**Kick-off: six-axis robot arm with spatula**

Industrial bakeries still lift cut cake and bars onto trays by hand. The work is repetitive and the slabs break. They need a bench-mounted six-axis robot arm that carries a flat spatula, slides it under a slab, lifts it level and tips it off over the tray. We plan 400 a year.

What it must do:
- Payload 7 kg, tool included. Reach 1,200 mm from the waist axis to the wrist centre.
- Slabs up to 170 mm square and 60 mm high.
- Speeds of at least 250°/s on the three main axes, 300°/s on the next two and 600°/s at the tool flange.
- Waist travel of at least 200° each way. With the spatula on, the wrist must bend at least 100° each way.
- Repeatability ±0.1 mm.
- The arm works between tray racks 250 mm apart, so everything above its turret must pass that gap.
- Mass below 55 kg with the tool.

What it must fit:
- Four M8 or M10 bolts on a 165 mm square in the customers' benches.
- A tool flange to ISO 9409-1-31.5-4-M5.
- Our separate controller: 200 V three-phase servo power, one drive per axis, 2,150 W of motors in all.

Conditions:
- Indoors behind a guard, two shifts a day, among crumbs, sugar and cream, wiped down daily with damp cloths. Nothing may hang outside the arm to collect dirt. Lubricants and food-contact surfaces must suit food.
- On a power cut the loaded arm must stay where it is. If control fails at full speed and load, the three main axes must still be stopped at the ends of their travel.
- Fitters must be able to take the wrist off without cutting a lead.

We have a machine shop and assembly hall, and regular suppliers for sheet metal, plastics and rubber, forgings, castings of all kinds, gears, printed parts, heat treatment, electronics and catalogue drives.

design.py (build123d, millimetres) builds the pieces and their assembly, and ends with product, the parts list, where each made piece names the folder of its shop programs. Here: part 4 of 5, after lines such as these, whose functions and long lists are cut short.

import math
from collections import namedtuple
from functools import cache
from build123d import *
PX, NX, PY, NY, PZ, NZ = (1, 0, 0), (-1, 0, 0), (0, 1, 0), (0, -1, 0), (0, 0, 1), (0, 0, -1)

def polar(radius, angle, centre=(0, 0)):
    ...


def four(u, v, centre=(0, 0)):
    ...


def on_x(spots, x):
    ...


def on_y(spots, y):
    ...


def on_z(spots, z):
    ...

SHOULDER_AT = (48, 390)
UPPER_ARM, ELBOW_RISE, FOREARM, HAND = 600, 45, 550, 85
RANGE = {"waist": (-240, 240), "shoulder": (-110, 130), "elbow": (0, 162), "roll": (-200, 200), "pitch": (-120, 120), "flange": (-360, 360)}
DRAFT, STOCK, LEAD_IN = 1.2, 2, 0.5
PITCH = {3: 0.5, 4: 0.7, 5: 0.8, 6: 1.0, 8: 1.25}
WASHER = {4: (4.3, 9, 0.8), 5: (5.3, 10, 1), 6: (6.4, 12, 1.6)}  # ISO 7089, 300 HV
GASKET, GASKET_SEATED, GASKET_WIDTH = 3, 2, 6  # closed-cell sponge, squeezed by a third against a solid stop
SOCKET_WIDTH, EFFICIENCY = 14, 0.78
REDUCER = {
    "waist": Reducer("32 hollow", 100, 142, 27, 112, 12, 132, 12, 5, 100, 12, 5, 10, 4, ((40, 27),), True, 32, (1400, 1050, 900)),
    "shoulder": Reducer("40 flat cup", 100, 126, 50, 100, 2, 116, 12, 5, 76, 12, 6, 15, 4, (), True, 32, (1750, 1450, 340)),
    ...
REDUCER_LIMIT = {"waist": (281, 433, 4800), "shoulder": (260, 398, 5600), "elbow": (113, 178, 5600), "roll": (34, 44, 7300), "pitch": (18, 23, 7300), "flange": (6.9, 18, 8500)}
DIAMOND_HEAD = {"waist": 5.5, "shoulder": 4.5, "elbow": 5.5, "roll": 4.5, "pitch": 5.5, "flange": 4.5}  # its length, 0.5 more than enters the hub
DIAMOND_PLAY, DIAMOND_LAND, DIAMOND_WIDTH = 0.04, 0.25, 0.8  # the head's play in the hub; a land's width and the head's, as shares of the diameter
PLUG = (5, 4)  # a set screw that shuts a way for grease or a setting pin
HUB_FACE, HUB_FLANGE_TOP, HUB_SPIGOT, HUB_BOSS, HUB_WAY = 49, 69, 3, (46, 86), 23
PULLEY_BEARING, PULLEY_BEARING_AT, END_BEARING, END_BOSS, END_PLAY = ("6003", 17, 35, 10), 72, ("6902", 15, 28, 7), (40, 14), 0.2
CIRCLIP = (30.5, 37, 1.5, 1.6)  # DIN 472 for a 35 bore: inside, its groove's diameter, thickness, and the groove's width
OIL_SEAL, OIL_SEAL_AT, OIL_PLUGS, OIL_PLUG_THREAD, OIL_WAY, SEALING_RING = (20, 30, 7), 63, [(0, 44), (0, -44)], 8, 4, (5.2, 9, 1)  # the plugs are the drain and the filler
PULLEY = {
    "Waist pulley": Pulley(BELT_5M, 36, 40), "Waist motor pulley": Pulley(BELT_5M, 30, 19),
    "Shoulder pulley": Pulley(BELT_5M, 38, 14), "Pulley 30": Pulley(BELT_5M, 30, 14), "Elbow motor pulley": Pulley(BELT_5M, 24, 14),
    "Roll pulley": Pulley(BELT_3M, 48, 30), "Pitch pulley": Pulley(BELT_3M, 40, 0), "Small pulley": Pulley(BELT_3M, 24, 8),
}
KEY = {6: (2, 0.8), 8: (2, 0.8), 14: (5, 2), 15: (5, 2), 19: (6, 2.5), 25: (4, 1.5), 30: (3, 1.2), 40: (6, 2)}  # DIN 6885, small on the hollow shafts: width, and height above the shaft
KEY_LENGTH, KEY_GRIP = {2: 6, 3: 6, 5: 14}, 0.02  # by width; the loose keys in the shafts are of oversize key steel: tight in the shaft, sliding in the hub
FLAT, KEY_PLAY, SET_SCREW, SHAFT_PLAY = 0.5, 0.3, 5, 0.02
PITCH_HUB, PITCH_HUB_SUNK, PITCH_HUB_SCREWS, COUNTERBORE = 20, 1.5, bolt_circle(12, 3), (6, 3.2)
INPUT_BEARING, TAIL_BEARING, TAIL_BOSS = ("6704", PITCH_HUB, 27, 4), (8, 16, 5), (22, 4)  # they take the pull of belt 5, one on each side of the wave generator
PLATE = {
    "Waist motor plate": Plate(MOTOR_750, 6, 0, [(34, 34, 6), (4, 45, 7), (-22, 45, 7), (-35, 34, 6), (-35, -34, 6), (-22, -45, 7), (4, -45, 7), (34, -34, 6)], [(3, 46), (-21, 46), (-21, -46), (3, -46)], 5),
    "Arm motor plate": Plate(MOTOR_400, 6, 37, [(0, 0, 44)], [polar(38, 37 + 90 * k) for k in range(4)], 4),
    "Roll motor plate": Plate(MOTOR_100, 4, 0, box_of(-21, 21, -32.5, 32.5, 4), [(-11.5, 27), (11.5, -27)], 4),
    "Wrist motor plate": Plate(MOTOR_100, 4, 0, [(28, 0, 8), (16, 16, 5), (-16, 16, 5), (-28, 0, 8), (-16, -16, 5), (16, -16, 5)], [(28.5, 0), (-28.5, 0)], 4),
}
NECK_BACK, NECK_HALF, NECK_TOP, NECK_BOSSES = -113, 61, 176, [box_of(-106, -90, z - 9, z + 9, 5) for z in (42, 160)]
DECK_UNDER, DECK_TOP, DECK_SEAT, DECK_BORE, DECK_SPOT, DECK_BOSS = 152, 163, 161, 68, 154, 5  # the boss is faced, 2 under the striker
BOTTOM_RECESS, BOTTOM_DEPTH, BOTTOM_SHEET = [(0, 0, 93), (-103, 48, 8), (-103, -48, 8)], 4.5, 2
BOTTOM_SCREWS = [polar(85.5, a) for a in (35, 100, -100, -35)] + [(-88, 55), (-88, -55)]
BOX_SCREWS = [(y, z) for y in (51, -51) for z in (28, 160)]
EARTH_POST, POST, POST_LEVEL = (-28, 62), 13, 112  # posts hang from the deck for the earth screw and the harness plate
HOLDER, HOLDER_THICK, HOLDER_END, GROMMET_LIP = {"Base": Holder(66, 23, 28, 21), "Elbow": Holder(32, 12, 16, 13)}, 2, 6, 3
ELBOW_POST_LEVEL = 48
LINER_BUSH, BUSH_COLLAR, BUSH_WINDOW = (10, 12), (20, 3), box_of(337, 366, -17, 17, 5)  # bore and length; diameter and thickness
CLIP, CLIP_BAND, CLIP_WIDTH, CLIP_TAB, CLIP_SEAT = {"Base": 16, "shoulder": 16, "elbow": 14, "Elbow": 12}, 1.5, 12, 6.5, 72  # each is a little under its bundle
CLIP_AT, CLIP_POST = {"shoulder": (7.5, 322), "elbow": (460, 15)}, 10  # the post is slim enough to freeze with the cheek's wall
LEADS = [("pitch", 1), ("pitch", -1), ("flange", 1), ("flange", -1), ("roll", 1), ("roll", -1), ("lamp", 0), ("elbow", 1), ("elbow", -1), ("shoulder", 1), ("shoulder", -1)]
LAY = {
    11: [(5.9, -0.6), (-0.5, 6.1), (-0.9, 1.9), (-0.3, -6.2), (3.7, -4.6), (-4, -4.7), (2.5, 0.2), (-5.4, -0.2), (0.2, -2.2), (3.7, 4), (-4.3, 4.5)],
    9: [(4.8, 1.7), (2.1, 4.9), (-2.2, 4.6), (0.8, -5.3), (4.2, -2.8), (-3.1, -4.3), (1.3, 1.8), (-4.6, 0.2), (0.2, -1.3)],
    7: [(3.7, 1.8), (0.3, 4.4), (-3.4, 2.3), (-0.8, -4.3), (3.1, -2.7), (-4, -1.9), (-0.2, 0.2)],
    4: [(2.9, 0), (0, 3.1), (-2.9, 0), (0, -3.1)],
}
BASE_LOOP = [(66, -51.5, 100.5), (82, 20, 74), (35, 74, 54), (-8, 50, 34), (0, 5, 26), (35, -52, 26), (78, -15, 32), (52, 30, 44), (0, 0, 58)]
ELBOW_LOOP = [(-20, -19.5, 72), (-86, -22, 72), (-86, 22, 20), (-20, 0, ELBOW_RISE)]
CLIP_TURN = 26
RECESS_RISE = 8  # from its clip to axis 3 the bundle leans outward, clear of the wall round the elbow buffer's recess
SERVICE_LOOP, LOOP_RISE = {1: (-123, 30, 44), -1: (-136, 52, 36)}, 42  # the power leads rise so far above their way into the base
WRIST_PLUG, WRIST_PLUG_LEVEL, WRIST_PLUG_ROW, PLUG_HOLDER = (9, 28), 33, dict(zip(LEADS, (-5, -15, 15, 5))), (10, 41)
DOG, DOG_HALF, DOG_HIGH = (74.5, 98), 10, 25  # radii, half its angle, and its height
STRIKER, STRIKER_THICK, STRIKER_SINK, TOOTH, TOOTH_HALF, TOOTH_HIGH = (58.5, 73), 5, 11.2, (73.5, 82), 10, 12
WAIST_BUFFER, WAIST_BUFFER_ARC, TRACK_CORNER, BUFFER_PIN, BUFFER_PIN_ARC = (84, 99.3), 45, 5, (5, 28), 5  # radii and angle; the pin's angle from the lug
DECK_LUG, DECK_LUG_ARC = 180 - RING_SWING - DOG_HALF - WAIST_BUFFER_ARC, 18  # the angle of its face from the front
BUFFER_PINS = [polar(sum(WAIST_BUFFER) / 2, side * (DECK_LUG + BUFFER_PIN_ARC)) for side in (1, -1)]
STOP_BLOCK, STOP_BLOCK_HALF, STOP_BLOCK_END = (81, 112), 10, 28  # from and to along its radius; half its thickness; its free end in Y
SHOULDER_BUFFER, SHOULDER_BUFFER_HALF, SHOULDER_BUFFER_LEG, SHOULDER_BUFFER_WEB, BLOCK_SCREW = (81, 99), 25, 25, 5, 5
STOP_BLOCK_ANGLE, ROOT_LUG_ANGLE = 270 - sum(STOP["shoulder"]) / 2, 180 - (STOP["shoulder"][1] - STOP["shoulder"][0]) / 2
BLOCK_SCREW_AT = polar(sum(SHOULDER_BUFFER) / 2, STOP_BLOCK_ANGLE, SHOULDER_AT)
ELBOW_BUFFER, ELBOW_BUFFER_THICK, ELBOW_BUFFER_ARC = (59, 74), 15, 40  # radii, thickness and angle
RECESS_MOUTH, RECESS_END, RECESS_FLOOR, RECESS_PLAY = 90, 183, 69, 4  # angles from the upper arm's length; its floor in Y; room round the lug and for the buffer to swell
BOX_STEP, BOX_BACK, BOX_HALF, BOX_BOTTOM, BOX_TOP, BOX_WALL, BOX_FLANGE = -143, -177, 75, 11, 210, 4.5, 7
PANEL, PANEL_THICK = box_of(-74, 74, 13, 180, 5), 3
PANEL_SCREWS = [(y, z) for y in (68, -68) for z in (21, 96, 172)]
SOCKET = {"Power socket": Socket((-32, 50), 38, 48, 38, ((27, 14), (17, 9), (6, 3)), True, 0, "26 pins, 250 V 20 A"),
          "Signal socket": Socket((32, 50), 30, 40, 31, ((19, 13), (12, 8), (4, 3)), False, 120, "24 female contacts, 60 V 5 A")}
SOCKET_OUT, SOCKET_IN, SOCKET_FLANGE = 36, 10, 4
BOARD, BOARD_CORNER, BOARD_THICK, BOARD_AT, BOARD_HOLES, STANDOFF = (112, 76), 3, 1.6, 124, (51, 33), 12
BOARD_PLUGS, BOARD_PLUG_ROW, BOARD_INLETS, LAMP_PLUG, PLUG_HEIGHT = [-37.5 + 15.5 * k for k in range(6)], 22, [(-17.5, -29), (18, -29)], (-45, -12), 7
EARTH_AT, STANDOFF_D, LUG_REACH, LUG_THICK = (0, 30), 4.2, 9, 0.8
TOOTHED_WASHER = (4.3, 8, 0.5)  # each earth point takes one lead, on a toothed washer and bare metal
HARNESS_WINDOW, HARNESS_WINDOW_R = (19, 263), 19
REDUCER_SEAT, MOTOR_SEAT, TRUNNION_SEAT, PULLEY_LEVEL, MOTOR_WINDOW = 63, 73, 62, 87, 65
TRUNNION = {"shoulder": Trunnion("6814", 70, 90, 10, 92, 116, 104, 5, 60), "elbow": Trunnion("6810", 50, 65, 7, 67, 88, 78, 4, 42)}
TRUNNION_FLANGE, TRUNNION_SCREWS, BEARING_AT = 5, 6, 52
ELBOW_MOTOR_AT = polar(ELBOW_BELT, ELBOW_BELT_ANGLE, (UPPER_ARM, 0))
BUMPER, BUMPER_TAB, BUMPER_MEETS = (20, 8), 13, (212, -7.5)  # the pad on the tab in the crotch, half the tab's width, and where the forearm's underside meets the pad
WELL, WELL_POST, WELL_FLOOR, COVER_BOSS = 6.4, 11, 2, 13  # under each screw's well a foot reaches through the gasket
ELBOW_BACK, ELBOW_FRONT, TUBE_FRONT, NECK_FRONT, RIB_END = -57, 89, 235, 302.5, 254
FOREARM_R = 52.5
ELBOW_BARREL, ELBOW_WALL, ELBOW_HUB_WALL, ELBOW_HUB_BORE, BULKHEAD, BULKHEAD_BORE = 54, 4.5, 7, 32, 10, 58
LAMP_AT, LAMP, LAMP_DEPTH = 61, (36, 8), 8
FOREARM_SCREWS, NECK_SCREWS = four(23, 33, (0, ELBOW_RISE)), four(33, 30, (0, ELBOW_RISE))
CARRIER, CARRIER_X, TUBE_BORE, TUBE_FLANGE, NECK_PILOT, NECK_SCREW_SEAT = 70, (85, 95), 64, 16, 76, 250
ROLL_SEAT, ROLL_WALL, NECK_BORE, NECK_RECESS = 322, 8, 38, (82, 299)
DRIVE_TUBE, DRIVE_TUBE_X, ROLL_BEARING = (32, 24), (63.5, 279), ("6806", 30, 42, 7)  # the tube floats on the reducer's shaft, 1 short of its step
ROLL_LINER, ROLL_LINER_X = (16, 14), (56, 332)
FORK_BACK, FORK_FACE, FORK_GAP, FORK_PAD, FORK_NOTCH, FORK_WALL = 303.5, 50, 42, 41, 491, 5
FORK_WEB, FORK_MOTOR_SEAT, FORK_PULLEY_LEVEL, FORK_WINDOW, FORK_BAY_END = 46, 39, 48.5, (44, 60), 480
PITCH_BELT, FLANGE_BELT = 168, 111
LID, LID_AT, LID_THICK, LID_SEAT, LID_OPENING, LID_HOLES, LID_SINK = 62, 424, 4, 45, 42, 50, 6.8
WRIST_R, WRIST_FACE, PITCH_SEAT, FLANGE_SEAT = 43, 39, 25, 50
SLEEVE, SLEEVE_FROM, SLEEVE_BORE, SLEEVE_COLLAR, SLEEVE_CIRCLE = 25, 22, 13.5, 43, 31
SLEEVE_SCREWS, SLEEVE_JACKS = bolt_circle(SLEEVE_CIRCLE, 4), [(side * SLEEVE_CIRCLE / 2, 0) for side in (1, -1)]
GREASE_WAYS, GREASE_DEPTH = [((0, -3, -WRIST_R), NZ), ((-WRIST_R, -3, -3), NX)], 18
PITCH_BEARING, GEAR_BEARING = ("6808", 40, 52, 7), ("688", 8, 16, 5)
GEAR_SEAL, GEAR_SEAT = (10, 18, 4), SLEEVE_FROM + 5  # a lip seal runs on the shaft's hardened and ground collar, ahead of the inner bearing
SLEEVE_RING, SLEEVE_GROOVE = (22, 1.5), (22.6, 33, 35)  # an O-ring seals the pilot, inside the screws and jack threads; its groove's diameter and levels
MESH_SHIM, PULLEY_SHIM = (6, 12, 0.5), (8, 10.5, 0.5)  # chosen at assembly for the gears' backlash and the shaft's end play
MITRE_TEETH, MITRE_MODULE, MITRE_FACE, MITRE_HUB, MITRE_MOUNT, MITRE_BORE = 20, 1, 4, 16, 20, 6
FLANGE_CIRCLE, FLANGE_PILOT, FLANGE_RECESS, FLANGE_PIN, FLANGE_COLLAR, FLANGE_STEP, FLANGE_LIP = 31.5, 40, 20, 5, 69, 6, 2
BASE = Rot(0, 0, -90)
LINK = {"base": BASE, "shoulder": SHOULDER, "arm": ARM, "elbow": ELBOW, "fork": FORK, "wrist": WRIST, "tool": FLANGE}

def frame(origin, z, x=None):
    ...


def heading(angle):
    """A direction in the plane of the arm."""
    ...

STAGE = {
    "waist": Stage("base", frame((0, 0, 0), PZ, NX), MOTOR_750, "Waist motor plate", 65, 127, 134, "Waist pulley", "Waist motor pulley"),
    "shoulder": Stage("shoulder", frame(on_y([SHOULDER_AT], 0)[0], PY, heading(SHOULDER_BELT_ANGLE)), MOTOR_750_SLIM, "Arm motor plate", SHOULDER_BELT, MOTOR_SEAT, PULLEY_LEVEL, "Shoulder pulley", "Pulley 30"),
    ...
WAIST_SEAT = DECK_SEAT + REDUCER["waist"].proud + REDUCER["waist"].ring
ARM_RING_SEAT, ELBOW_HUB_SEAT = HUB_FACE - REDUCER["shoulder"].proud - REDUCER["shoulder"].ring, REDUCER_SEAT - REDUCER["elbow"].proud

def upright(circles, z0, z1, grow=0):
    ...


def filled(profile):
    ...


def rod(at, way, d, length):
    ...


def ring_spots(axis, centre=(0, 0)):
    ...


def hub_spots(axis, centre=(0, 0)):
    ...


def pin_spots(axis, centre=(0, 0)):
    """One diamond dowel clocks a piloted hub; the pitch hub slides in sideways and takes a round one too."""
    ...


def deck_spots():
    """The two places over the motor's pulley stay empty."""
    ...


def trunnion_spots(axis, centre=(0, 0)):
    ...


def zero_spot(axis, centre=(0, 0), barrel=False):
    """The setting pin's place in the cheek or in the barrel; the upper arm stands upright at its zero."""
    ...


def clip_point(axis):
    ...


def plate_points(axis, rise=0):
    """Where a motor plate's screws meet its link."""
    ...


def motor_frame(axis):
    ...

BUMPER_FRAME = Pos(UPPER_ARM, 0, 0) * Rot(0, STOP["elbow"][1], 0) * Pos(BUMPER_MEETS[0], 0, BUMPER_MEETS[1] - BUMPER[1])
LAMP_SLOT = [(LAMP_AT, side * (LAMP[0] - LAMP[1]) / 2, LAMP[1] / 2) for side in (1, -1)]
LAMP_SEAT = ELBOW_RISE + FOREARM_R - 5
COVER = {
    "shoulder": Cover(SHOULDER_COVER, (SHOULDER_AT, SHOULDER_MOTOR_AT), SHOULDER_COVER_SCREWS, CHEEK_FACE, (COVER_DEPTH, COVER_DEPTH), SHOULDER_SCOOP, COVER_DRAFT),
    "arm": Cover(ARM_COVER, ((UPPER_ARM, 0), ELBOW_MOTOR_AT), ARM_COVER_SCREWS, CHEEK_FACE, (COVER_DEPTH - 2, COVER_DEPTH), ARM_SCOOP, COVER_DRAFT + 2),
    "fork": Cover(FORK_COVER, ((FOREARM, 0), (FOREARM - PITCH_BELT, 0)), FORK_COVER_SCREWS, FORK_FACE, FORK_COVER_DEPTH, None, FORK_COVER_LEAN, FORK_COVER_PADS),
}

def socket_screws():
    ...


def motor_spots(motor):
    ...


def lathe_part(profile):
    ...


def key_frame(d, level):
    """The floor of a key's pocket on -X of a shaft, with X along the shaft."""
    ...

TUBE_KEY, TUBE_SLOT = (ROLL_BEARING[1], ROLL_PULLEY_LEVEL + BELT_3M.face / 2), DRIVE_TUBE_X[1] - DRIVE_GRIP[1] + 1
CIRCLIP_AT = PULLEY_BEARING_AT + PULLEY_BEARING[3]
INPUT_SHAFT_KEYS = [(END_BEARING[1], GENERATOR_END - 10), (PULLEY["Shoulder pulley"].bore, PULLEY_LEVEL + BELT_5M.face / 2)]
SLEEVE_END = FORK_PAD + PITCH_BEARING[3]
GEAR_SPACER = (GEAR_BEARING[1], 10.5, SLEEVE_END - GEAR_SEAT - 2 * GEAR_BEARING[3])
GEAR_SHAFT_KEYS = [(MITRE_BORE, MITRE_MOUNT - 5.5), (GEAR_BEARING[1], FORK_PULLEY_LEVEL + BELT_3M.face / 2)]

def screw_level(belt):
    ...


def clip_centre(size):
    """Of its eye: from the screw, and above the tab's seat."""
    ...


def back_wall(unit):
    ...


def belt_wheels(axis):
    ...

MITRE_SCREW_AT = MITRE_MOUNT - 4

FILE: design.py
def make_lamp():
    with BuildPart() as lamp:
        add(upright(LAMP_SLOT, LAMP_SEAT - 5, LAMP_SEAT + 8, -0.05))
        add(rod((0, 0, ELBOW_RISE), PX, 2 * FOREARM_R + 2, ELBOW_FRONT), mode=Mode.INTERSECT)
    return lamp.part


def make_bumper():
    d, high = BUMPER
    return lathe_part(filled([(d / 2, 0), (0.42 * d, -high)]))


# ======== Harness ========

def in_link(link, *points):
    return [(link, (LINK[link] * Pos(*point)).position) for point in points]


def alongside(trunk, k):
    """One lead of the bundle, as far as it stays in it. The trunk is a list of lengths: how many leads each holds, and its corners."""
    corners = [(link, point, LAY[count]) for count, length in trunk for link, point in length]
    points, out = [point for _, point, _ in corners], []
    ways = [(b - a).normalized() for a, b in zip(points, points[1:])]
    across = [(BASE * Pos(*way)).position for way in (PY, PZ)]
    for (link, point, lay), way, onward in zip(corners, ways[:1] + ways, ways + ways[-1:]):
        if k < len(lay):
            offset, mitre = across[0] * lay[k][0] + across[1] * lay[k][1], (way + onward).normalized()
            out.append((link, point + offset - way * (offset.dot(mitre) / way.dot(mitre))))
            across = [side - mitre * (2 * side.dot(mitre)) for side in across]
    return out


def cable(d, finish, corners):
    """A lead along straight runs, each corner rounded as widely as the runs allow."""
    links, points = zip(*corners)
    ways = [(b - a).normalized() for a, b in zip(points, points[1:])]
    turns = [0, *(math.tan(math.radians(u.get_angle(v)) / 2) for u, v in zip(ways, ways[1:])), 0]
    radii = [(b - a).length / max(s + t, 1e-6) for a, b, s, t in zip(points, points[1:], turns, turns[1:])]
    through = [(links[0], points[0], ways[0])]
    for k in range(1, len(points) - 1):
        reach = 0.98 * min(radii[k - 1], radii[k], 40) * turns[k]
        before, after, half = ways[k - 1], ways[k], math.atan(turns[k])
        middle = (points[k] + (after - before) * reach / (2 + 2 * math.cos(half)), (before + after).normalized())
        ends = [(points[k] - before * reach, before), (points[k] + after * reach, after)]
        for point, way in [middle] if reach < 4 else ends if half < 0.4 else [ends[0], middle, ends[1]]:
            if (point - through[-1][1]).length > 3:
                through.append((links[k], point, way))
    through = [step for step in through if (points[-1] - step[1]).length > 3] + [(links[-1], points[-1], ways[-1])]
    return {"d": d, "finish": finish, "through": [[link, [round(v, 2) for v in p], [round(v, 3) for v in way]] for link, p, way in through]}


def plug(axis, side, entry, lead):
    """The last run into a motor's power (1) or signal (-1) plug; entry points out of the plug, in the motor's axes."""
    motor = STAGE[axis].motor
    middle = Vector(0, side * (motor.socket - 3.5), -motor.stator - motor.brake - (motor.encoder - 1) / 2)
    face = middle + Vector(0, 0, -5 * abs(entry[0])) + Vector(entry[0] * SOCKET_WIDTH / 2, 0, entry[2] * (motor.encoder - 1) / 2)
    return in_link(STAGE[axis].link, *((motor_frame(axis) * Pos(point)).position for point in (face + Vector(entry) * lead, face)))


def clip_frame(name):
    """The link of a P-clip and its seat, on a cheek's post or under a harness plate's screw."""
    return {"Base": ("base", frame((0, -HOLDER["Base"].span, POST_LEVEL - HOLDER_THICK), NZ, PY)), "shoulder": ("shoulder", frame(clip_point("shoulder")[0], NY, PX)),
            "elbow": ("arm", frame(clip_point("elbow")[0], NY, NZ)), "Elbow": ("elbow", frame((ELBOW_POST_LEVEL - HOLDER_THICK, -HOLDER["Elbow"].span, ELBOW_RISE), NX, PY))}[name]


def clip_eye(name):
    reach, high = clip_centre(CLIP[name])
    return tuple((clip_frame(name)[1] * Pos(reach, 0, high)).position)


def trunk():
    """The middle of the bundle, from the clip in the base to the wrist fork."""
    (sx, sz), (_, wz), (_, mz), end = SHOULDER_AT, HARNESS_WINDOW, ELBOW_MOTOR_AT, ROLL_LINER_X[1]
    (_, by, bz), (wx, wy, cz), (ax, ay, az), (ex, ey, ez) = map(clip_eye, CLIP)
    return [(11, in_link("base", (-18, by, bz), (0, by, bz), *BASE_LOOP, (0, 0, 118)) + in_link("shoulder", (0, 0, 222), (wx, -22, wz - 3), (wx, wy, wz - 3), (wx, wy, cz - 10), (wx, wy, cz))),
            (9, in_link("shoulder", (wx, wy, 348), (sx, -90, sz)) + in_link("arm", (0, -29, 0), (90, -29, 0), (280, -18, mz), (325, -30, mz), (368, -76, mz), (426, ay, az), (ax, ay, az))),
            (7, in_link("arm", (UPPER_ARM, ay - RECESS_RISE, az)) + in_link("elbow", (0, -34, 2), (ex, ey, 18), (ex, ey, ez - 4), (ex, ey, ez + 4), (ex, ey, ELBOW_LOOP[0][2]), ELBOW_LOOP[0])),
            (4, in_link("elbow", *ELBOW_LOOP[1:], (70, 0, ELBOW_RISE)) + in_link("fork", (end - 2, 0, 0), (end + 14, 0, 0)))]


def wrist_leads():
    """The flying leads of motors 5 and 6. They are fed in ahead of their motors, and lie round motor 6 so that the lid lifts out with the plugs."""
    front, slot, under, leads = LID_AT + WRIST_PLUG[1] / 2, FOREARM - (PITCH_BELT + FLANGE_BELT) / 2 + 0.5, -30, []
    for (axis, side), y in WRIST_PLUG_ROW.items():
        bow = in_link("fork", (front, y, WRIST_PLUG_LEVEL), (front + 13, y, WRIST_PLUG_LEVEL), (front + 28, y, 9), (front + 28, y, -9))
        rest = in_link("fork", (front + 13, y, under), (slot, y, under))
        if (axis, side) == ("flange", 1):
            rest = plug(axis, side, NX, 13)
        elif (axis, side) == ("pitch", -1):
            rest += plug(axis, side, PZ, 19)
        else:
            rest += in_link("fork", (slot, y, STAGE[axis].motor.socket - 3.5)) + plug(axis, side, PZ, 29 if axis == "pitch" else 15)
        leads.append(motor_lead(axis, side, bow + rest))
    return leads


def motor_lead(axis, side, corners):
    if side < 0:
        return cable(4, "green plastic", corners)
    return cable(5.5 if STAGE[axis].motor.watts > 100 else 4.5, "orange plastic", corners)


def turn_back(way, lead, onward, *corners):
    """A lead runs straight on behind its last clip, and then to the corners given."""
    link, point = alongside(way, LEADS.index(lead))[-1]
    return [(link, point + Vector(pointing(link, onward)) * CLIP_TURN), *in_link(link, *corners)]


def harness():
    way, plugs_at, (_, cy, cz), (ax, ay, _) = trunk(), LID_AT - WRIST_PLUG[1] / 2, clip_eye("shoulder"), clip_eye("elbow")
    inside, board = BOX_BACK + SOCKET_IN, BOX_BACK - PANEL_THICK + STANDOFF + BOARD_THICK + PLUG_HEIGHT
    power, signal = (socket.at for socket in SOCKET.values())
    top, end = cz + CLIP_TURN, ax + CLIP_TURN
    tails = {
        ("shoulder", 1): turn_back(way, ("shoulder", 1), PZ, (-13, cy, top), (-13, -76, 298.5)) + plug("shoulder", 1, NX, 5)[1:],
        ("shoulder", -1): turn_back(way, ("shoulder", -1), PZ, (-5, cy - 7, top), (-5, cy - 4, 296), (7, cy, 272)) + plug("shoulder", -1, NX, 26),
        ("elbow", 1): turn_back(way, ("elbow", 1), PX, (end, ay, 39), (440, ay, 39)) + plug("elbow", 1, NZ, 36),
        ("elbow", -1): turn_back(way, ("elbow", -1), PX, (end, ay, -27), (455, ay, -21)) + plug("elbow", -1, NZ, 32),
        ("roll", 1): in_link("elbow", (-66, 20, 56)) + plug("roll", 1, NZ, 34), ("roll", -1): in_link("elbow", (-70, -28, 56)) + plug("roll", -1, NZ, 34),
        **{lead: in_link("fork", (366, y, WRIST_PLUG_LEVEL), (plugs_at, y, WRIST_PLUG_LEVEL)) for lead, y in WRIST_PLUG_ROW.items()},
    }

    def loop(axis, side):
        """Out of the power socket, or out of a plug on the board, and round the side of the box."""
        k, (plane, edge, level) = [*RANGE, "lamp"].index(axis), SERVICE_LOOP[1 if side > 0 else -1]
        deep, out = (v * (1.3 if side > 0 else 1) for v in LAY[7][k])
        x, edge, level, row = plane + deep, edge + out, level - out, BOARD_AT + BOARD_PLUG_ROW
        if side > 0:
            y, z = polar(12, 60 * k - 90, power)
            return in_link("base", (inside, y, z), (x, y, z), (x, edge, level))
        y, z = (BOARD_PLUGS[k], row) if side else (LAMP_PLUG[0], BOARD_AT + LAMP_PLUG[1])
        top = [(x, edge, row + out)] if edge - y > 26 else []
        return in_link("base", (board, y, z), (x, y, z), *top, (x, edge, level))

    def local(corner):
        return (BASE.inverse() * Pos(corner[1])).position

    def past_motor(k, start):
        """The leads come back across the box, lie flat between motor 1 and the wall, and gather at the clip."""
        (across, up), (*_, level), (x, edge, low) = LAY[len(LEADS)][k], clip_eye("Base"), local(start[-1])
        y, z = -47.5 + 0.7 * across, level + 1.8 * up
        return start + in_link("base", (x, edge, z + LOOP_RISE) if LEADS[k][1] > 0 else (x, 5, low), (x, y + 21, z), (-86, y, z), (-48, y, z))

    leads = []
    for side, corners in ((1, [(-123, 32, 118), (-121, -30, 118), (-121, -35, 31)]), (-1, [(-132, -12, 36), (-132, -12, 84), (-122, 34, 84), (-118, 35, 31)])):
        leads.append(motor_lead("waist", side, loop("waist", side) + in_link("base", *corners) + plug("waist", side, PX, 18)))
    for k, (axis, side) in enumerate(LEADS):
        run = past_motor(k, loop(axis, side)) + alongside(way, k)
        if axis == "lamp":
            leads.append(cable(2.5, "black plastic", run[:-1] + in_link("elbow", (LAMP_AT, 0, 76), (LAMP_AT, 0, LAMP_SEAT - 5))))
        else:
            leads.append(motor_lead(axis, side, run + tails[axis, side]))
    for (y, z), shift in zip(BOARD_INLETS, (-5, 5)):
        leads.append(cable(5, "grey plastic", in_link("base", (inside, signal[0] + shift, signal[1]), (-144, signal[0] + shift, signal[1]), (-144, y, BOARD_AT + z), (board, y, BOARD_AT + z))))
    (y, z), (post_x, post_y), lug = EARTH_AT, EARTH_POST, TOOTHED_WASHER[2] + LUG_THICK
    y0, z0 = power[0] + 3, power[1]
    leads.append(cable(3, "green-yellow plastic", in_link("base", (inside, y0, z0), (inside + 14, y0, z0), (inside + 14, y, z + LUG_REACH), (BOX_BACK + lug, y, z + LUG_REACH))))
    y0 = power[0] - 3
    leads.append(cable(3, "green-yellow plastic", in_link("base", (inside, y0, z0), (inside + 23, y0, z0), (inside + 23, y0, 132), (-114, -10, 150), (-114, 34, 150), (-114, 34, 62), (-84, 47, 62), (post_x + LUG_REACH, post_y + 8, 70), (post_x + LUG_REACH, post_y, 95), (post_x + LUG_REACH, post_y, POST_LEVEL - lug))))
    return leads + wrist_leads()


# ======== Assembly ========

PLACES, BODIES, PIECES, JOINS = {}, {link: [] for link in LINK}, {}, []
WHITE, DARK, STEEL = "#ecece6 paint", "#6e6e6e paint", "steel"
SHELL, SPONGE = ("PBT-GF30", "#ecece6 plastic"), ("foam", "#909090 rubber")  # the foam is closed-cell EPDM
TOUGH, URETHANE = ("alloy steel 42CrMo4", "zinc steel"), ("rubber", "#404040 rubber")  # the buffers are of polyurethane rubber, 95 Shore A


def place(piece, link, at=Location(), body=None):
    """Sets one more copy of a piece in a link's frame, and gives its name."""
    PLACES.setdefault(piece, []).append(LINK[link] * at)
    copy = f"{piece}-{len(PLACES[piece])}"
    BODIES.setdefault(body or link, []).append(copy)
    return copy


def made(piece, material, finish, link, at=Location(), body=None):
    PIECES[piece] = {"folder": piece.lower().replace(" ", "_"), "material": material, "finish": finish}
    return place(piece, link, at, body)


def bought(piece, name, link, at=Location(), body=None, **words):
    PIECES[piece] = {"bought": name, **words}
    return place(piece, link, at, body)


def pointing(link, way):
    return [round(v, 6) for v in (LINK[link] * Pos(*way)).position - LINK[link].position]


def axis_of(at, way=PZ):
    return tuple((at * Pos(*way)).position - at.position)

def put(copies, link, way, travel=260):
    return {"put": [copies] if isinstance(copies, str) else copies, "from": pointing(link, way), "travel": travel}


def group(name, steps, link, way, travel=260):
    return [{"group": name, "steps": steps}, put("@" + name, link, way, travel)]


def screws(standard, link, points, way, body=None, stainless=False):
    """Each goes in with a sealing threadlocker, which the joins leave out"""
    kind, size = standard.split()
    piece = {"ISO4762": "Cap screw ", "ISO7380": "Button screw ", "ISO10642": "Countersunk screw ", "ISO4026": "Set screw "}[kind] + size
    piece = "Stainless " + piece.lower().replace(" m", " M") if stainless else piece
    look = {"finish": "stainless steel"} if stainless or kind == "ISO7380" or size in ("M3x8", "M3x10", "M4x10") else {}  # the covers' sizes; the others are class 12.9, or 10.9 if countersunk
    return put([bought(piece, standard, link, frame(point, way), body, **look) for point in points], link, way)


def set_screw(size, length, link, at, d, level, body):
    """It bears on the flat of a shaft of diameter d, on +X of a frame."""
    return screws(f"ISO4026 M{size}x{length}", link, [tuple((at * Pos(d / 2 - FLAT + length, 0, level)).position)], axis_of(at, PX), body)


def plugs(link, points, way, size=PLUG):
    return screws("ISO4026 M{}x{}".format(*size), link, points, way)


def washers(size, link, points, way):
    return put([bought(f"Washer M{size}", f"ISO7089 M{size}", link, frame(point, way)) for point in points], link, way)


def dowels(d, length, link, points, way, holder):
    """Pressed in until their ends lie at the given points."""
    pins = [bought(f"Dowel {d}x{length}", f"ISO2338 {d}x{length}", link, frame(point, way) * Pos(0, 0, -length)) for point in points]
    JOINS.extend([pin, holder, "press"] for pin in pins)
    return put(pins, link, way)


def key(d, level, link, at, body, shaft):
    """It is tapped into its pocket on -X of a shaft's frame."""
    wide = KEY[d][0]
    size = f"{wide}x{wide}x{KEY_LENGTH[wide]}"
    copy = bought(f"Key {size}", f"parallel key DIN 6885 A {size}, oversize", link, at * key_frame(d, level), body, finish=STEEL, material="steel C45")
    JOINS.append([copy, shaft, "press"])
    return put(copy, link, axis_of(at, NX), 30)


def shaft_seal(piece, sizes, link, at, housing):
    seal = bought(piece, "radial shaft seal {}x{}x{}, FKM".format(*sizes), link, at, finish="black rubber", material="rubber FKM")
    JOINS.append([seal, housing, "press"])
    return seal


def bearing(sizes, link, at, inner_body, outer_body):
    number, inner, outer, width = sizes
    name = f"sealed ball bearing {number}-2RS {inner}x{outer}x{width}"
    return [bought(f"Bearing {number} {ring}", name, link, at, body, finish=STEEL) for ring, body in (("inner", inner_body), ("outer", outer_body))]


def tapped(spots, size, z, depth):
    return [{"male": False, "d": size, "pitch": PITCH[size], "from": [x, y, z], "to": [x, y, z - depth]} for x, y in spots]


# for each reducer: the link and frame of its ring, of its hub, and the link that carries its input
ELBOW_UNIT = REDUCER_SEAT + REDUCER["elbow"].ring
MOUNT = {
    "waist": ("shoulder", frame((0, 0, WAIST_SEAT), NZ, PY), "base", frame((0, 0, WAIST_SEAT), NZ, PY), "base"),
    "shoulder": ("arm", frame((0, ARM_RING_SEAT, 0), PY, PZ), "shoulder", frame(on_y([SHOULDER_AT], ARM_RING_SEAT)[0], PY, PX), "shoulder"),
    "elbow": ("arm", frame((UPPER_ARM, ELBOW_UNIT, 0), NY, PZ), "elbow", frame((0, ELBOW_UNIT, 0), NY, PZ), "arm"),
    "roll": ("fork", frame((ROLL_SEAT, 0, 0), NX, PZ), "elbow", frame((ROLL_SEAT, 0, ELBOW_RISE), NX, PZ), "elbow"),
    "pitch": ("wrist", frame((0, PITCH_SEAT, 0), PY, PZ), "fork", frame((FOREARM, PITCH_SEAT, 0), PY, PZ), "fork"),
    "flange": ("wrist", frame((FLANGE_SEAT, 0, 0), PX, PZ), "tool", frame((FLANGE_SEAT, 0, 0), PX, PZ), "wrist"),
}
FLANGE_GEAR, SHAFT_GEAR = frame((0, 0, 0), PX, NY), frame((0, 0, 0), NY, PX) * Rot(0, 0, 180 / MITRE_TEETH)


def input_frame(axis):
    """Z along the driven pulley's shaft, X toward its set screw."""
    return STAGE[axis].frame * Rot(0, 0, 180)


def reducer(axis):
    unit, (ring_link, ring, hub_link, hub, link) = REDUCER[axis], MOUNT[axis]
    piece, face, kind = f"{axis.title()} reducer ", unit.ring + unit.proud, "126 x 52, for oil" if axis == "shoulder" else "sealed, grease-filled"
    name = f"strain wave reducer size {unit.size}, {unit.ratio}:1, {kind}, input {REDUCER_LIMIT[axis][2]} rpm at most, with crossed roller bearing ({axis})"
    seat = ring if link == ring_link else hub
    turning = frame(tuple(seat.position), axis_of(seat), axis_of(FLANGE_GEAR if axis == "flange" else input_frame(axis), PX))
    threads = {"threads": tapped(PITCH_HUB_SCREWS, 3, face - PITCH_HUB_SUNK, 7.5)} if axis == "pitch" else {}
    more = []
    if axis == "pitch":
        more = [bought(piece + "tail bearing", name, ring_link, ring * Pos(0, 0, back_wall(unit) - TAIL_BEARING[2]), finish=STEEL, grams=4)]
    return [bought(piece + "ring", name, ring_link, ring, finish=STEEL, grams=unit.grams[0]),
            bought(piece + "bearing", name, ring_link, ring, finish=STEEL, grams=round(0.035 * unit.grams[0])),
            bought(piece + "seal", name, ring_link, ring, finish="black rubber", material="rubber NBR", grams=round(unit.hub / 55)),
            bought(piece + "hub", name, hub_link, hub, finish=STEEL, grams=unit.grams[1], threads=tapped(hub_spots(axis), unit.hub_screw, face, unit.thread)),
            bought(piece + "wave generator", name, link, turning, axis + " input", finish=STEEL, grams=unit.grams[2], **threads), *more]


def ring_screws(axis, length):
    unit, (link, at, *_) = REDUCER[axis], MOUNT[axis]
    z, way = (0, NZ) if axis == "elbow" else (unit.ring, PZ)
    return screws(f"ISO4762 M{unit.ring_screw}x{length}", link, [tuple((at * Pos(x, y, z)).position) for x, y in ring_spots(axis)], axis_of(at, way))


def hub_dowels(axis, length, end, holder):
    """The diamond dowel is pressed in with its lands square to the hub's radius. Where the hub has no pilot, a round dowel opposite locates it."""
    unit, (_, _, link, at, _) = REDUCER[axis], MOUNT[axis]
    *round_seats, seat = [at * Pos(side * unit.hub_circle / 2, 0, end) for side in (1, -1)[:len(pin_spots(axis))]]
    pins = dowels(unit.pin, length, link, [tuple(spot.position) for spot in round_seats], axis_of(at), holder)["put"]
    name = f"diamond locating pin {unit.pin} m6 x {length}, head {unit.pin - DIAMOND_PLAY:g} x {DIAMOND_HEAD[axis]}, hardened and ground"
    diamond = bought(f"{'Diamond dowel' if pins else 'Dowel'} {unit.pin}x{length}", name, link, seat * Pos(0, 0, -length) * Rot(0, 0, 90), finish=STEEL, material="tool steel O1")
    JOINS.append([diamond, holder, "press"])
    return put([*pins, diamond], link, axis_of(at))


def hub_fixing(axis, wall, length, pin, holder, spots=None, sunk=0, proud=0):
    """The dowel, then the screws, through a wall into a reducer's hub. On the main axes hard washers spread the screws' preload on the casting."""
    unit, (_, _, link, at, _) = REDUCER[axis], MOUNT[axis]
    z, way = unit.ring + unit.proud + wall, axis_of(at)
    points, steps = spots or [tuple((at * Pos(x, y, z - sunk)).position) for x, y in hub_spots(axis)], [hub_dowels(axis, pin, z + proud, holder)]
    if unit.hub_screw in WASHER:
        steps.append(washers(unit.hub_screw, link, points, way))
        points = [tuple(Vector(point) + Vector(way) * WASHER[unit.hub_screw][2]) for point in points]
    return [*steps, screws(f"ISO4762 M{unit.hub_screw}x{length}", link, points, way)]


WHEELS = {}


def pulley(name, link, at, body, way):
    belt, _, d = PULLEY[name]
    WHEELS[body] = made(name, "aluminium 6061-T6", "aluminium", link, at, body)
    fixing = set_screw(belt.screw, SET_SCREW, link, at, d, screw_level(belt), body) if d else screws(
        "ISO4762 M3x20", link, [tuple((at * Pos(x, y, belt.face - COUNTERBORE[1])).position) for x, y in PITCH_HUB_SCREWS], way, body)
    return [put(WHEELS[body], link, way), fixing]


def pulley_seat(stage, at, level, over):
    """A pulley's frame on a shaft, with its flange at the level, or turned over."""
    return at * Pos(0, 0, level + PULLEY[stage.driven].belt.face) * Rot(180, 0, 0) if over else at * Pos(0, 0, level)


def driven_pulley(axis, behind=False):
    """Its open end faces the fitter."""
    stage = STAGE[axis]
    return pulley(stage.driven, stage.link, pulley_seat(stage, input_frame(axis), stage.level, behind), axis + " input", axis_of(stage.frame, NZ if behind else PZ))


def motor_name(motor):
    return f"Motor {motor.watts} W frame {motor.frame} "


def drive(axis, behind=False):
    """The motor with its plate and pulley, built on the bench and set in. Where it goes in from behind, it carries its belt up onto the driven pulley."""
    stage, at = STAGE[axis], motor_frame(axis)
    motor, plate, link, belt, out = stage.motor, PLATE[stage.plate], stage.link, PULLEY[stage.driver].belt, axis_of(at)
    name = f"AC servo motor 200 V {motor.watts} W, 7000 rpm at most, frame {motor.frame}, shaft {motor.shaft} x {motor.nose}, with 24 V brake of {motor.holds} N m, absolute encoder and thermal protector"
    shares = (("stator", 0.55, "black paint"), ("rotor", 0.2, STEEL), ("brake", 0.2, "#404040 paint"), ("encoder", 0.05, "red plastic"))
    unit = [bought(motor_name(motor) + part, name, link, at, axis + " rotor" if part == "rotor" else None, finish=finish, grams=round(share * motor.grams)) for part, share, finish in shares]
    back = axis_of(at, NZ)
    bench = [{"put": unit}, put(made(stage.plate, "aluminium 6061-T6", "aluminium", link, stage.frame * Pos(stage.centres, 0, stage.seat)), link, out),
             screws(f"ISO4762 M{motor.screw}x{motor.flange + plate.thick}", link, [tuple((at * Pos(x, y, -motor.flange)).position) for x, y in motor_spots(motor)], back),
             *pulley(stage.driver, link, pulley_seat(stage, at, stage.level - stage.seat, not behind), axis + " rotor", out)]
    wheels = belt_wheels(axis)
    length = 2 * stage.centres + (PULLEY[stage.driven].teeth + PULLEY[stage.driver].teeth) * belt.pitch / 2 + (wheels[0][2] - wheels[1][2]) ** 2 / stage.centres
    band = bought(f"{axis.title()} belt", f"timing belt {round(length / belt.pitch) * belt.pitch}-{belt.pitch}M-{belt.width}", link, stage.frame * Pos(0, 0, stage.level + (belt.face - belt.width) / 2), finish="black rubber", material="rubber CR")
    way, size = back if behind else out, {5: "M5x16", 4: "M4x12" if plate.thick > 4 or behind else "M4x10"}[plate.screw]
    face, head = (0, -WASHER[plate.screw][2]) if behind else (plate.thick, plate.thick + WASHER[plate.screw][2])
    fixing = [washers(plate.screw, link, plate_points(axis, face), way), screws("ISO4762 " + size, link, plate_points(axis, head), way)]
    if behind:
        return [*group(axis + " motor", [*bench, put(band, link, out)], link, way), *fixing]
    # The endless belt is hooked under the motor pulley's flange, slipped over the other's open end and tensioned in the slots before the screws are tightened
    return [*group(axis + " motor", bench, link, way), *fixing, {"put": [band], "in_place": "wound"}]


def cable_clip(name):
    (link, at), size = clip_frame(name), CLIP[name]
    piece = "Cable clip" if name == "elbow" else f"Cable clip {size}"
    return put(bought(piece, f"rubber-lined P-clip {size} x {CLIP_WIDTH} for M4", link, at, finish=STEEL, material="stainless steel 304", grams=size // 2), link, axis_of(at))


def cheek_joint(axis, centre, link, inner, barrel):
    """The trunnion closes the far bore; then come the drive and the harness's clip."""
    t, at = TRUNNION[axis], frame(on_y([centre], 0)[0], NY)
    trunnion = made(f"{axis.title()} trunnion", "aluminium 7075-T6", "aluminium", link, at)
    rings = bearing((t.bearing, t.journal, t.outer, t.width), link, at * Pos(0, 0, BEARING_AT - t.width), link, inner)
    JOINS.extend([[rings[1], barrel, "press"], [rings[0], trunnion, "glue"]])  # the inner ring takes retaining compound
    return [put(rings, link, NY), put(trunnion, link, NY),
            screws(f"ISO4762 M{t.screw}x12", link, on_y(trunnion_spots(axis, centre), -TRUNNION_SEAT - TRUNNION_FLANGE), NY),
            plugs(link, on_y(zero_spot(axis, centre), -TRUNNION_SEAT - TRUNNION_FLANGE), NY), *driven_pulley(axis), *drive(axis),
            cable_clip(axis), screws("ISO4762 M4x10", link, on_y([CLIP_AT[axis]], -CLIP_SEAT - CLIP_BAND), NY)]


def harness_plate(name, link, at, way):
    """The plate with its grommet and its clip, on two posts; its Z points away from them and its X away from the clip."""
    span, bundle, hole, _ = HOLDER[name]
    plate = made(f"{name} harness plate", "aluminium 5052-H32", "aluminium", link, at)
    grommet = bought(f"{name} grommet", f"split rubber grommet {bundle} x {hole} for {HOLDER_THICK} mm sheet", link, at, finish="black rubber", material="rubber EPDM")
    JOINS.append([grommet, plate, "snap"])
    return [*group(name.lower() + " harness plate", [{"put": [plate]}, put(grommet, link, way)], link, way), cable_clip(name),
            screws("ISO4762 M4x10", link, [tuple((at * Pos(x, 0, HOLDER_THICK + z)).position) for x, z in ((span, 0), (-span, CLIP_BAND))], way)]


def earth_lug(at):
    """A toothed washer, and the ring terminal on it."""
    washer = bought("Toothed washer", "toothed lock washer DIN 6798 A 4.3", "base", at, finish="stainless steel", material="stainless steel 304")
    lug = bought("Ring terminal", "crimp ring terminal M4, 1.5 mm2", "base", at * Pos(0, 0, TOOTHED_WASHER[2]), finish="tin", material="copper")
    return [put(copy, "base", axis_of(at)) for copy in (washer, lug)]


def side_covers(name, link, length):
    cover, steps = COVER[name], []
    for side, way, hand in ((1, PY, "belt"), (-1, NY, "far")):
        seat = cover.face + GASKET_SEATED
        steps += [put(made(f"{name.title()} gasket", *SPONGE, link, frame((0, side * cover.face + (side > 0) * GASKET, 0), NY)), link, way),
                  put(made(f"{name.title()} {hand} cover", *SHELL, link, Pos(0, side * seat, 0)), link, way),
                  screws(f"ISO4762 M3x{length}", link, on_y(cover.screws, side * (seat + WELL_FLOOR)), way)]
    return steps


def casting(piece, link, finish=WHITE):
    return made(piece, "aluminium A356", finish, link)


def base_steps():
    base = casting("Base", "base", DARK)
    under = WAIST_SEAT - REDUCER["waist"].ring - STRIKER_THICK
    turret = [{"put": [casting("Shoulder", "shoulder")]}, put(made("Waist liner", "acetal (POM)", "white plastic", "shoulder"), "base", NZ),
              put(reducer("waist"), "base", NZ), put(made("Striker", *TOUGH, "shoulder", Pos(0, 0, under)), "base", NZ),
              screws("ISO10642 M5x40", "shoulder", on_z(ring_spots("waist"), under), NZ), *driven_pulley("waist", behind=True)]
    pins = dowels(*BUFFER_PIN, "base", on_z(BUFFER_PINS, DECK_UNDER + BUFFER_PIN[1]), PZ, base)
    middle = DECK_LUG + WAIST_BUFFER_ARC / 2
    buffers = [made("Waist buffer", *URETHANE, "base", at) for at in (Pos(0, 0, DECK_SEAT) * Rot(0, 0, middle), Pos(0, 0, DECK_SEAT + DOG_HIGH) * Rot(0, 0, -middle) * Rot(180, 0, 0))]
    JOINS.extend([pad, pin, "press"] for pad, pin in zip(buffers, pins["put"]))
    stops = [put(made("Stop ring", *TOUGH, "base", frame((0, 0, DECK_SEAT), PZ, NX), "stop ring"), "base", PZ), pins, put(buffers, "base", PZ)]
    return [{"put": [base]}, *stops, *group("turret", turret, "base", PZ), *hub_fixing("waist", DECK_SEAT - DECK_UNDER, 16, 14, base, on_z(deck_spots(), DECK_SPOT)), *drive("waist", behind=True),
            *harness_plate("Base", "base", frame((0, 0, POST_LEVEL), NZ, PY), NZ),
            *earth_lug(frame((*EARTH_POST, POST_LEVEL), NZ)), screws("ISO4762 M4x10", "base", [(*EARTH_POST, POST_LEVEL - TOOTHED_WASHER[2] - LUG_THICK)], NZ)]


def box_steps():
    face, under = BOX_BACK - PANEL_THICK, BOX_BACK - PANEL_THICK + STANDOFF
    panel = made("Connector panel", "aluminium 5052-H32", DARK, "base", frame((face, 0, 0), PX))
    posts = [bought("Standoff", f"blind self-clinching standoff M3 x {STANDOFF}", "base", frame(p, PX), finish="stainless steel", material="stainless steel 304", threads=tapped([(0, 0)], 3, STANDOFF, 6.5))
             for p in on_x(four(*BOARD_HOLES, (0, BOARD_AT)), face)]
    stud = bought("Stud", "STUD M4x12", "base", frame((face, *EARTH_AT), PX), finish="stainless steel")
    nut = bought("Earth nut", "ISO10511 M4", "base", frame((BOX_BACK + TOOTHED_WASHER[2] + LUG_THICK, *EARTH_AT), PX))
    JOINS.extend([post, panel, "press"] for post in (*posts, stud))  # clinched: the sheet flows into a groove under each head; drawn as plain shanks
    sockets = [bought(piece, f"circular flange socket, {socket.rating}, key at {socket.key} degrees, with its gasket", "base", frame((face, *socket.at), NX), finish="#505050 paint", grams=2 * socket.flange,
                      threads=tapped(four(socket.holes / 2, socket.holes / 2), 3, -PANEL_THICK, SOCKET_FLANGE)) for piece, socket in SOCKET.items()]
    bench = [{"put": [panel]}, put([*posts, stud], "base", NX), put(sockets, "base", PX), screws("ISO4762 M3x8", "base", on_x(socket_screws(), face), NX),
             *earth_lug(frame((BOX_BACK, *EARTH_AT), PX, PZ)), put(nut, "base", PX), put(made("Junction board", "FR4", "green", "base", frame((under, 0, BOARD_AT), PX)), "base", PX),
             screws("ISO4762 M3x6", "base", on_x(four(*BOARD_HOLES, (0, BOARD_AT)), under + BOARD_THICK), PX)]
    # The box and the bottom cover are bedded in liquid gasket, like the forearm's joints and the reducers' rings
    return [put(casting("Rear box", "base", DARK), "base", NX), screws("ISO4762 M5x14", "base", on_x(BOX_SCREWS, NECK_BACK - BOX_FLANGE + 1.5), NX),
            put(made("Panel gasket", *SPONGE, "base", frame((BOX_BACK + GASKET_SEATED - GASKET, 0, 0), PX)), "base", NX),
            *group("panel", bench, "base", NX), screws("ISO4762 M4x10", "base", on_x(PANEL_SCREWS, face), NX),
            put(made("Bottom cover", "aluminium 5052-H32", "aluminium", "base", Pos(0, 0, BOTTOM_DEPTH - BOTTOM_SHEET)), "base", NZ),
            screws("ISO7380 M4x6", "base", on_z(BOTTOM_SCREWS, BOTTOM_DEPTH - BOTTOM_SHEET), NZ)]


def shoulder_buffers():
    steps, radial = [], Vector(heading(STOP_BLOCK_ANGLE))
    for side in (1, -1):
        way, back, web = (0, side, 0), (0, -side, 0), side * (STOP_BLOCK_END - SHOULDER_BUFFER_WEB)
        at = frame(on_y([polar(SHOULDER_BUFFER[0], STOP_BLOCK_ANGLE, SHOULDER_AT)], side * STOP_BLOCK_END)[0], tuple(radial), Vector(way).cross(radial))
        nut = bought("Buffer nut", f"ISO10511 M{BLOCK_SCREW}", "shoulder", frame(on_y([BLOCK_SCREW_AT], web - side * WASHER[BLOCK_SCREW][2])[0], back))
        steps += [{"put": [made("Shoulder buffer", *URETHANE, "shoulder", at)], "path": [pointing("shoulder", Vector(back) * (SHOULDER_BUFFER_LEG + 1)), pointing("shoulder", (0, 0, 260))]},
                  screws(f"ISO4762 M{BLOCK_SCREW}x50", "shoulder", on_y([BLOCK_SCREW_AT], side * TRUNNION_SEAT), way),
                  {**washers(BLOCK_SCREW, "shoulder", on_y([BLOCK_SCREW_AT], web), back), "travel": 13}, put(nut, "shoulder", back, 12)]
    return steps


def elbow_buffer(arm):
    """It is laid into its recess from between the cheeks. The adhesive only keeps it there; the recess's end takes the blow."""
    pad = made("Elbow buffer", *URETHANE, "arm", frame((UPPER_ARM, ELBOW_BUFFER_THICK - RECESS_FLOOR, 0), NY, heading(RECESS_END - ELBOW_BUFFER_ARC / 2)))
    JOINS.append([pad, arm, "glue"])
    return {"put": [pad], "path": [pointing("arm", (0, 30, 0)), pointing("arm", (0, 0, 260))]}


def hub_flange_steps():
    """Built on the bench with its seal, bearing and shaft, and slid in through the cheek: the shaft finds the wave generator and the end bearing. The flange is bedded on the hub in liquid gasket."""
    link, at, turning, body = "shoulder", frame(on_y([SHOULDER_AT], 0)[0], PY), input_frame("shoulder"), "shoulder input"
    flange, shaft = made("Hub flange", "aluminium 7075-T6", "aluminium", link, at), made("Input shaft", "steel C45", STEEL, link, turning, body)
    rings = bearing(PULLEY_BEARING, link, at * Pos(0, 0, PULLEY_BEARING_AT), body, link)
    clip = bought("Circlip", f"circlip DIN 472 {PULLEY_BEARING[2]}x{CIRCLIP[2]}", link, at * Pos(0, 0, CIRCLIP_AT), finish="blackened steel", material="spring steel", flexible=True)
    JOINS.extend([[rings[1], flange, "press"], [rings[0], shaft, "press"], [clip, flange, "snap"]])
    bench = [{"put": [flange]}, put(shaft_seal("Oil seal", OIL_SEAL, link, at * Pos(0, 0, OIL_SEAL_AT), flange), link, PY), put(rings, link, PY), put(clip, link, PY), put(shaft, link, NY),
             *(key(*pocket, link, turning, body, shaft) for pocket in INPUT_SHAFT_KEYS)]
    seats = [tuple((at * Pos(x, y, HUB_FLANGE_TOP)).position) for x, y in OIL_PLUGS]
    washers = [bought("Sealing ring", "copper sealing ring DIN 7603 A 5x9", link, frame(seat, PY), finish="copper", material="copper") for seat in seats]
    return [*group("hub flange", bench, link, PY), screws("ISO4762 M5x14", link, on_y(ring_spots("shoulder", SHOULDER_AT), HUB_FLANGE_TOP), PY),
            *hub_fixing("shoulder", HUB_FLANGE_TOP - HUB_FACE, 35, 24, flange),
            put(washers, link, PY), screws(f"ISO7380 M{PLUG[0]}x5", link, [(x, y + SEALING_RING[2], z) for x, y, z in seats], PY)]


def arm_steps():
    arm, elbow = casting("Upper arm", "arm"), casting("Elbow housing", "elbow")
    bumper = bought("Elbow bumper", f"FOOT {BUMPER[0]}x{BUMPER[1]}", "arm", BUMPER_FRAME * Rot(180, 0, 0))
    lamp = bought("Servo lamp", "LED indicator 24 V 20 mA, 36 x 8, with lead", "elbow", finish="#a8c8bc plastic", material="PC", grams=3)
    rings = bearing(END_BEARING, "arm", frame((0, ARM_RING_SEAT, 0), NY), "shoulder input", "arm")
    JOINS.extend([[bumper, arm, "glue"], [lamp, elbow, "glue"], [rings[1], arm, "press"]])
    JOINS.append([rings[0], "Input shaft-1", "glue"])  # the ring turns under the belt's pull on a sliding fit, so a weak retaining compound keeps it from creeping
    bench = [{"put": [arm]}, put(rings, "arm", PY), put(reducer("shoulder"), "arm", PY), ring_screws("shoulder", 60), put(bumper, "arm", axis_of(BUMPER_FRAME), 30), elbow_buffer(arm)]
    return [*shoulder_buffers(), *group("upper arm", bench, "arm", PX), *hub_flange_steps(), *cheek_joint("shoulder", SHOULDER_AT, "shoulder", "arm", arm),
            put(elbow, "arm", PX), put(lamp, "elbow", PZ),
            put(reducer("elbow"), "arm", PY), ring_screws("elbow", 25), *hub_fixing("elbow", ELBOW_HUB_WALL, 16, 12, elbow), *cheek_joint("elbow", (UPPER_ARM, 0), "arm", "elbow", elbow)]


def forearm_steps():
    fork, neck, at = casting("Wrist fork", "fork"), casting("Neck", "elbow"), input_frame("roll")
    liner = made("Roll liner", "aluminium 6061-T6", "aluminium", "fork", frame((0, 0, 0), PX))
    carrier = made("Bearing carrier", "aluminium 6061-T6", "aluminium", "elbow", at)
    rings = bearing(ROLL_BEARING, "elbow", at * Pos(0, 0, CARRIER_X[1] - ROLL_BEARING[3]), "roll input", "elbow")
    tube, sheath = made("Drive tube", "aluminium 6061-T6", "aluminium", "elbow", at, "roll input"), casting("Forearm tube", "elbow")
    JOINS.extend([[liner, fork, "glue"], [rings[1], carrier, "press"], [rings[0], tube, "glue"], [carrier, sheath, "glue"]])  # glue: retaining compound
    shell = [{"put": [sheath]}, put(neck, "elbow", PX), screws("ISO4762 M4x25", "elbow", on_x(NECK_SCREWS, NECK_SCREW_SEAT), PX)]
    bench = [{"put": [fork]}, put(liner, "elbow", NX, 320), put(reducer("roll"), "elbow", NX, 320), ring_screws("roll", 25),
             put(tube, "elbow", NX), *group("forearm shell", shell, "elbow", NX), *hub_fixing("roll", ROLL_WALL, 16, 12, neck),
             *group("roll support", [{"put": [carrier]}, put(rings, "elbow", PX)], "elbow", NX), key(*TUBE_KEY, "elbow", at, "roll input", tube), *driven_pulley("roll", behind=True)]
    return [*group("forearm", bench, "elbow", PX), screws("ISO4762 M5x20", "elbow", on_x(FOREARM_SCREWS, ELBOW_FRONT - BULKHEAD), NX), *drive("roll", behind=True),
            *harness_plate("Elbow", "elbow", frame((ELBOW_POST_LEVEL, 0, ELBOW_RISE), NX), NX)]


def mitre_gear(at, body, way):
    hole = {"male": False, "d": 3, "pitch": PITCH[3], "from": [MITRE_HUB / 2, 0, MITRE_SCREW_AT], "to": [MITRE_BORE / 2, 0, MITRE_SCREW_AT]}
    gear = bought("Mitre gear", f"hardened bevel gear, module {MITRE_MODULE}, {MITRE_TEETH} teeth, 1:1", "wrist", at, body, finish=STEEL, material="steel C45", grams=17, threads=[hole])
    return [put(gear, "wrist", way), set_screw(3, 4, "wrist", at, MITRE_BORE, MITRE_SCREW_AT, body)]

def wrist_steps():
    wrist = casting("Wrist body", "wrist")
    flange = made("Tool flange", "stainless steel 304", "stainless steel", "tool", frame((0, 0, 0), PX, PZ))
    bench = [{"put": [wrist]}, *group("flange gear", [{"put": reducer("flange")}, *mitre_gear(FLANGE_GEAR, "flange input", NX)], "wrist", PX), ring_screws("flange", 20)]
    # The dowel is pressed into the bare flange, on an anvil; the flange then slides onto the hub by hand, so that no press loads the reducer's bearing.
    dowel, hub_screws = hub_fixing("flange", FLANGE_STEP, 8, 10, flange, sunk=COUNTERBORE[1])
    bench += [*group("tool flange", [{"put": [flange]}, dowel], "wrist", PX), hub_screws, put(reducer("pitch"), "wrist", PY), ring_screws("pitch", 16)]
    bench += [plugs("wrist", [tuple(Vector(point) - Vector(way) * LEAD_IN)], way) for point, way in GREASE_WAYS]
    at = SHAFT_GEAR * Rot(0, 0, -180 / MITRE_TEETH)
    sleeve, shaft = made("Wrist sleeve", "aluminium 7075-T6", "aluminium", "wrist", at), made("Gear shaft", "steel C45", STEEL, "wrist", SHAFT_GEAR, "gear shaft")
    inner, outer = (bearing(GEAR_BEARING, "wrist", at * Pos(0, 0, z), "gear shaft", "wrist") for z in (GEAR_SEAT, SLEEVE_END - GEAR_BEARING[3]))
    support = bearing(PITCH_BEARING, "wrist", at * Pos(0, 0, FORK_PAD), "wrist", "fork")
    steady = bearing(INPUT_BEARING, "fork", frame((FOREARM, FORK_WEB - INPUT_BEARING[3], 0), PY), "pitch input", "fork")
    spacer = bought("Spacer", "precision spacer tube {}x{}x{}".format(*GEAR_SPACER), "wrist", at * Pos(0, 0, GEAR_SEAT + GEAR_BEARING[3]), "gear shaft", finish=STEEL, material="steel C45")
    mesh, shim = (bought(piece, "shim washer DIN 988 {}x{}x{}".format(*sizes), "wrist", at * Pos(0, 0, z), "gear shaft", finish=STEEL, material="spring steel")
                  for piece, sizes, z in (("Mesh shim", MESH_SHIM, MITRE_MOUNT), ("Shim", PULLEY_SHIM, SLEEVE_END)))
    gear_key, pulley_key = (key(*pocket, "wrist", SHAFT_GEAR, "gear shaft", shaft) for pocket in GEAR_SHAFT_KEYS)
    seal = shaft_seal("Gear shaft seal", GEAR_SEAL, "wrist", at * Pos(0, 0, SLEEVE_FROM), sleeve)
    ring = bought("Sleeve O-ring", "ORING {}x{}".format(*SLEEVE_RING), "wrist", at * Pos(0, 0, sum(SLEEVE_GROOVE[1:]) / 2), finish="black rubber", material="rubber FKM")
    cartridge = [{"put": [sleeve]}, put(support, "wrist", NY), put(inner, "wrist", PY), put(seal, "wrist", PY), put(ring, "wrist", PY), put(spacer, "wrist", NY), put(outer, "wrist", NY), put(shaft, "wrist", PY),
                 put(mesh, "wrist", PY), gear_key, *mitre_gear(SHAFT_GEAR, "gear shaft", PY), put(shim, "wrist", NY), pulley_key]
    pitch = [*hub_fixing("pitch", FORK_WEB - FORK_PAD, 10, 16, "Wrist fork-1", proud=6), put(steady, "fork", PY), *driven_pulley("pitch"), *drive("pitch")]
    # All presses are made on the bench. The cartridge slides in by hand and two jack screws draw it out; the dowels stand proud, to be pulled.
    JOINS.extend([[inner[1], sleeve, "glue"], [outer[1], sleeve, "press"], [support[0], sleeve, "press"], [support[1], "Wrist fork-1", "glue"],
                  [steady[1], "Wrist fork-1", "press"], [steady[0], WHEELS["pitch input"], "glue"]])  # glue: a weak retaining compound
    return [*group("wrist", bench, "fork", PX), *pitch, *group("gear cartridge", cartridge, "wrist", NY),
            screws("ISO4762 M3x12", "wrist", on_y(SLEEVE_SCREWS, COUNTERBORE[1] - SLEEVE_END), NY),
            *pulley("Small pulley", "wrist", SHAFT_GEAR * Pos(0, 0, FORK_PULLEY_LEVEL), "gear shaft", NY), *drive("flange")]


def bush_step():
    """On the finished arm, once the leads are threaded: in through the fork's far window, and along the leads into the liner."""
    name = "split rubber cable bush {} x {} x {}, with collar".format(LINER_BUSH[0], ROLL_LINER[1], LINER_BUSH[1])
    bush = bought("Liner bush", name, "fork", frame((ROLL_LINER_X[1] - LINER_BUSH[1], 0, 0), PX), finish="black rubber", material="rubber EPDM")
    JOINS.append([bush, "Roll liner-1", "press"])
    return {"put": [bush], "path": [pointing("fork", (22, 0, 0)), pointing("fork", (0, -120, 0))]}


def lid_steps():
    lid = made("Lid", "aluminium 5052-H32", WHITE, "fork", Pos(0, 0, LID_SEAT))
    holder = bought("Plug holder", f"self-adhesive clip for four {WRIST_PLUG[0]} mm plugs", "fork", finish="black plastic", material="PA6", grams=4)
    kinds = {1: ("Wrist power plug", "4 poles, 250 V 4 A"), -1: ("Wrist signal plug", "8 poles, 30 V 1.5 A")}
    pairs = [bought(kinds[side][0], f"keyed in-line plug and socket, {kinds[side][1]}", "fork", frame((LID_AT, y, WRIST_PLUG_LEVEL), PX), finish="black plastic", material="PA6", grams=4) for (_, side), y in WRIST_PLUG_ROW.items()]
    JOINS.extend([[holder, lid, "glue"], *([pair, holder, "clamp"] for pair in pairs)])
    return group("lid", [{"put": [lid]}, put(holder, "fork", NZ), put(pairs, "fork", PX)], "fork", PZ)
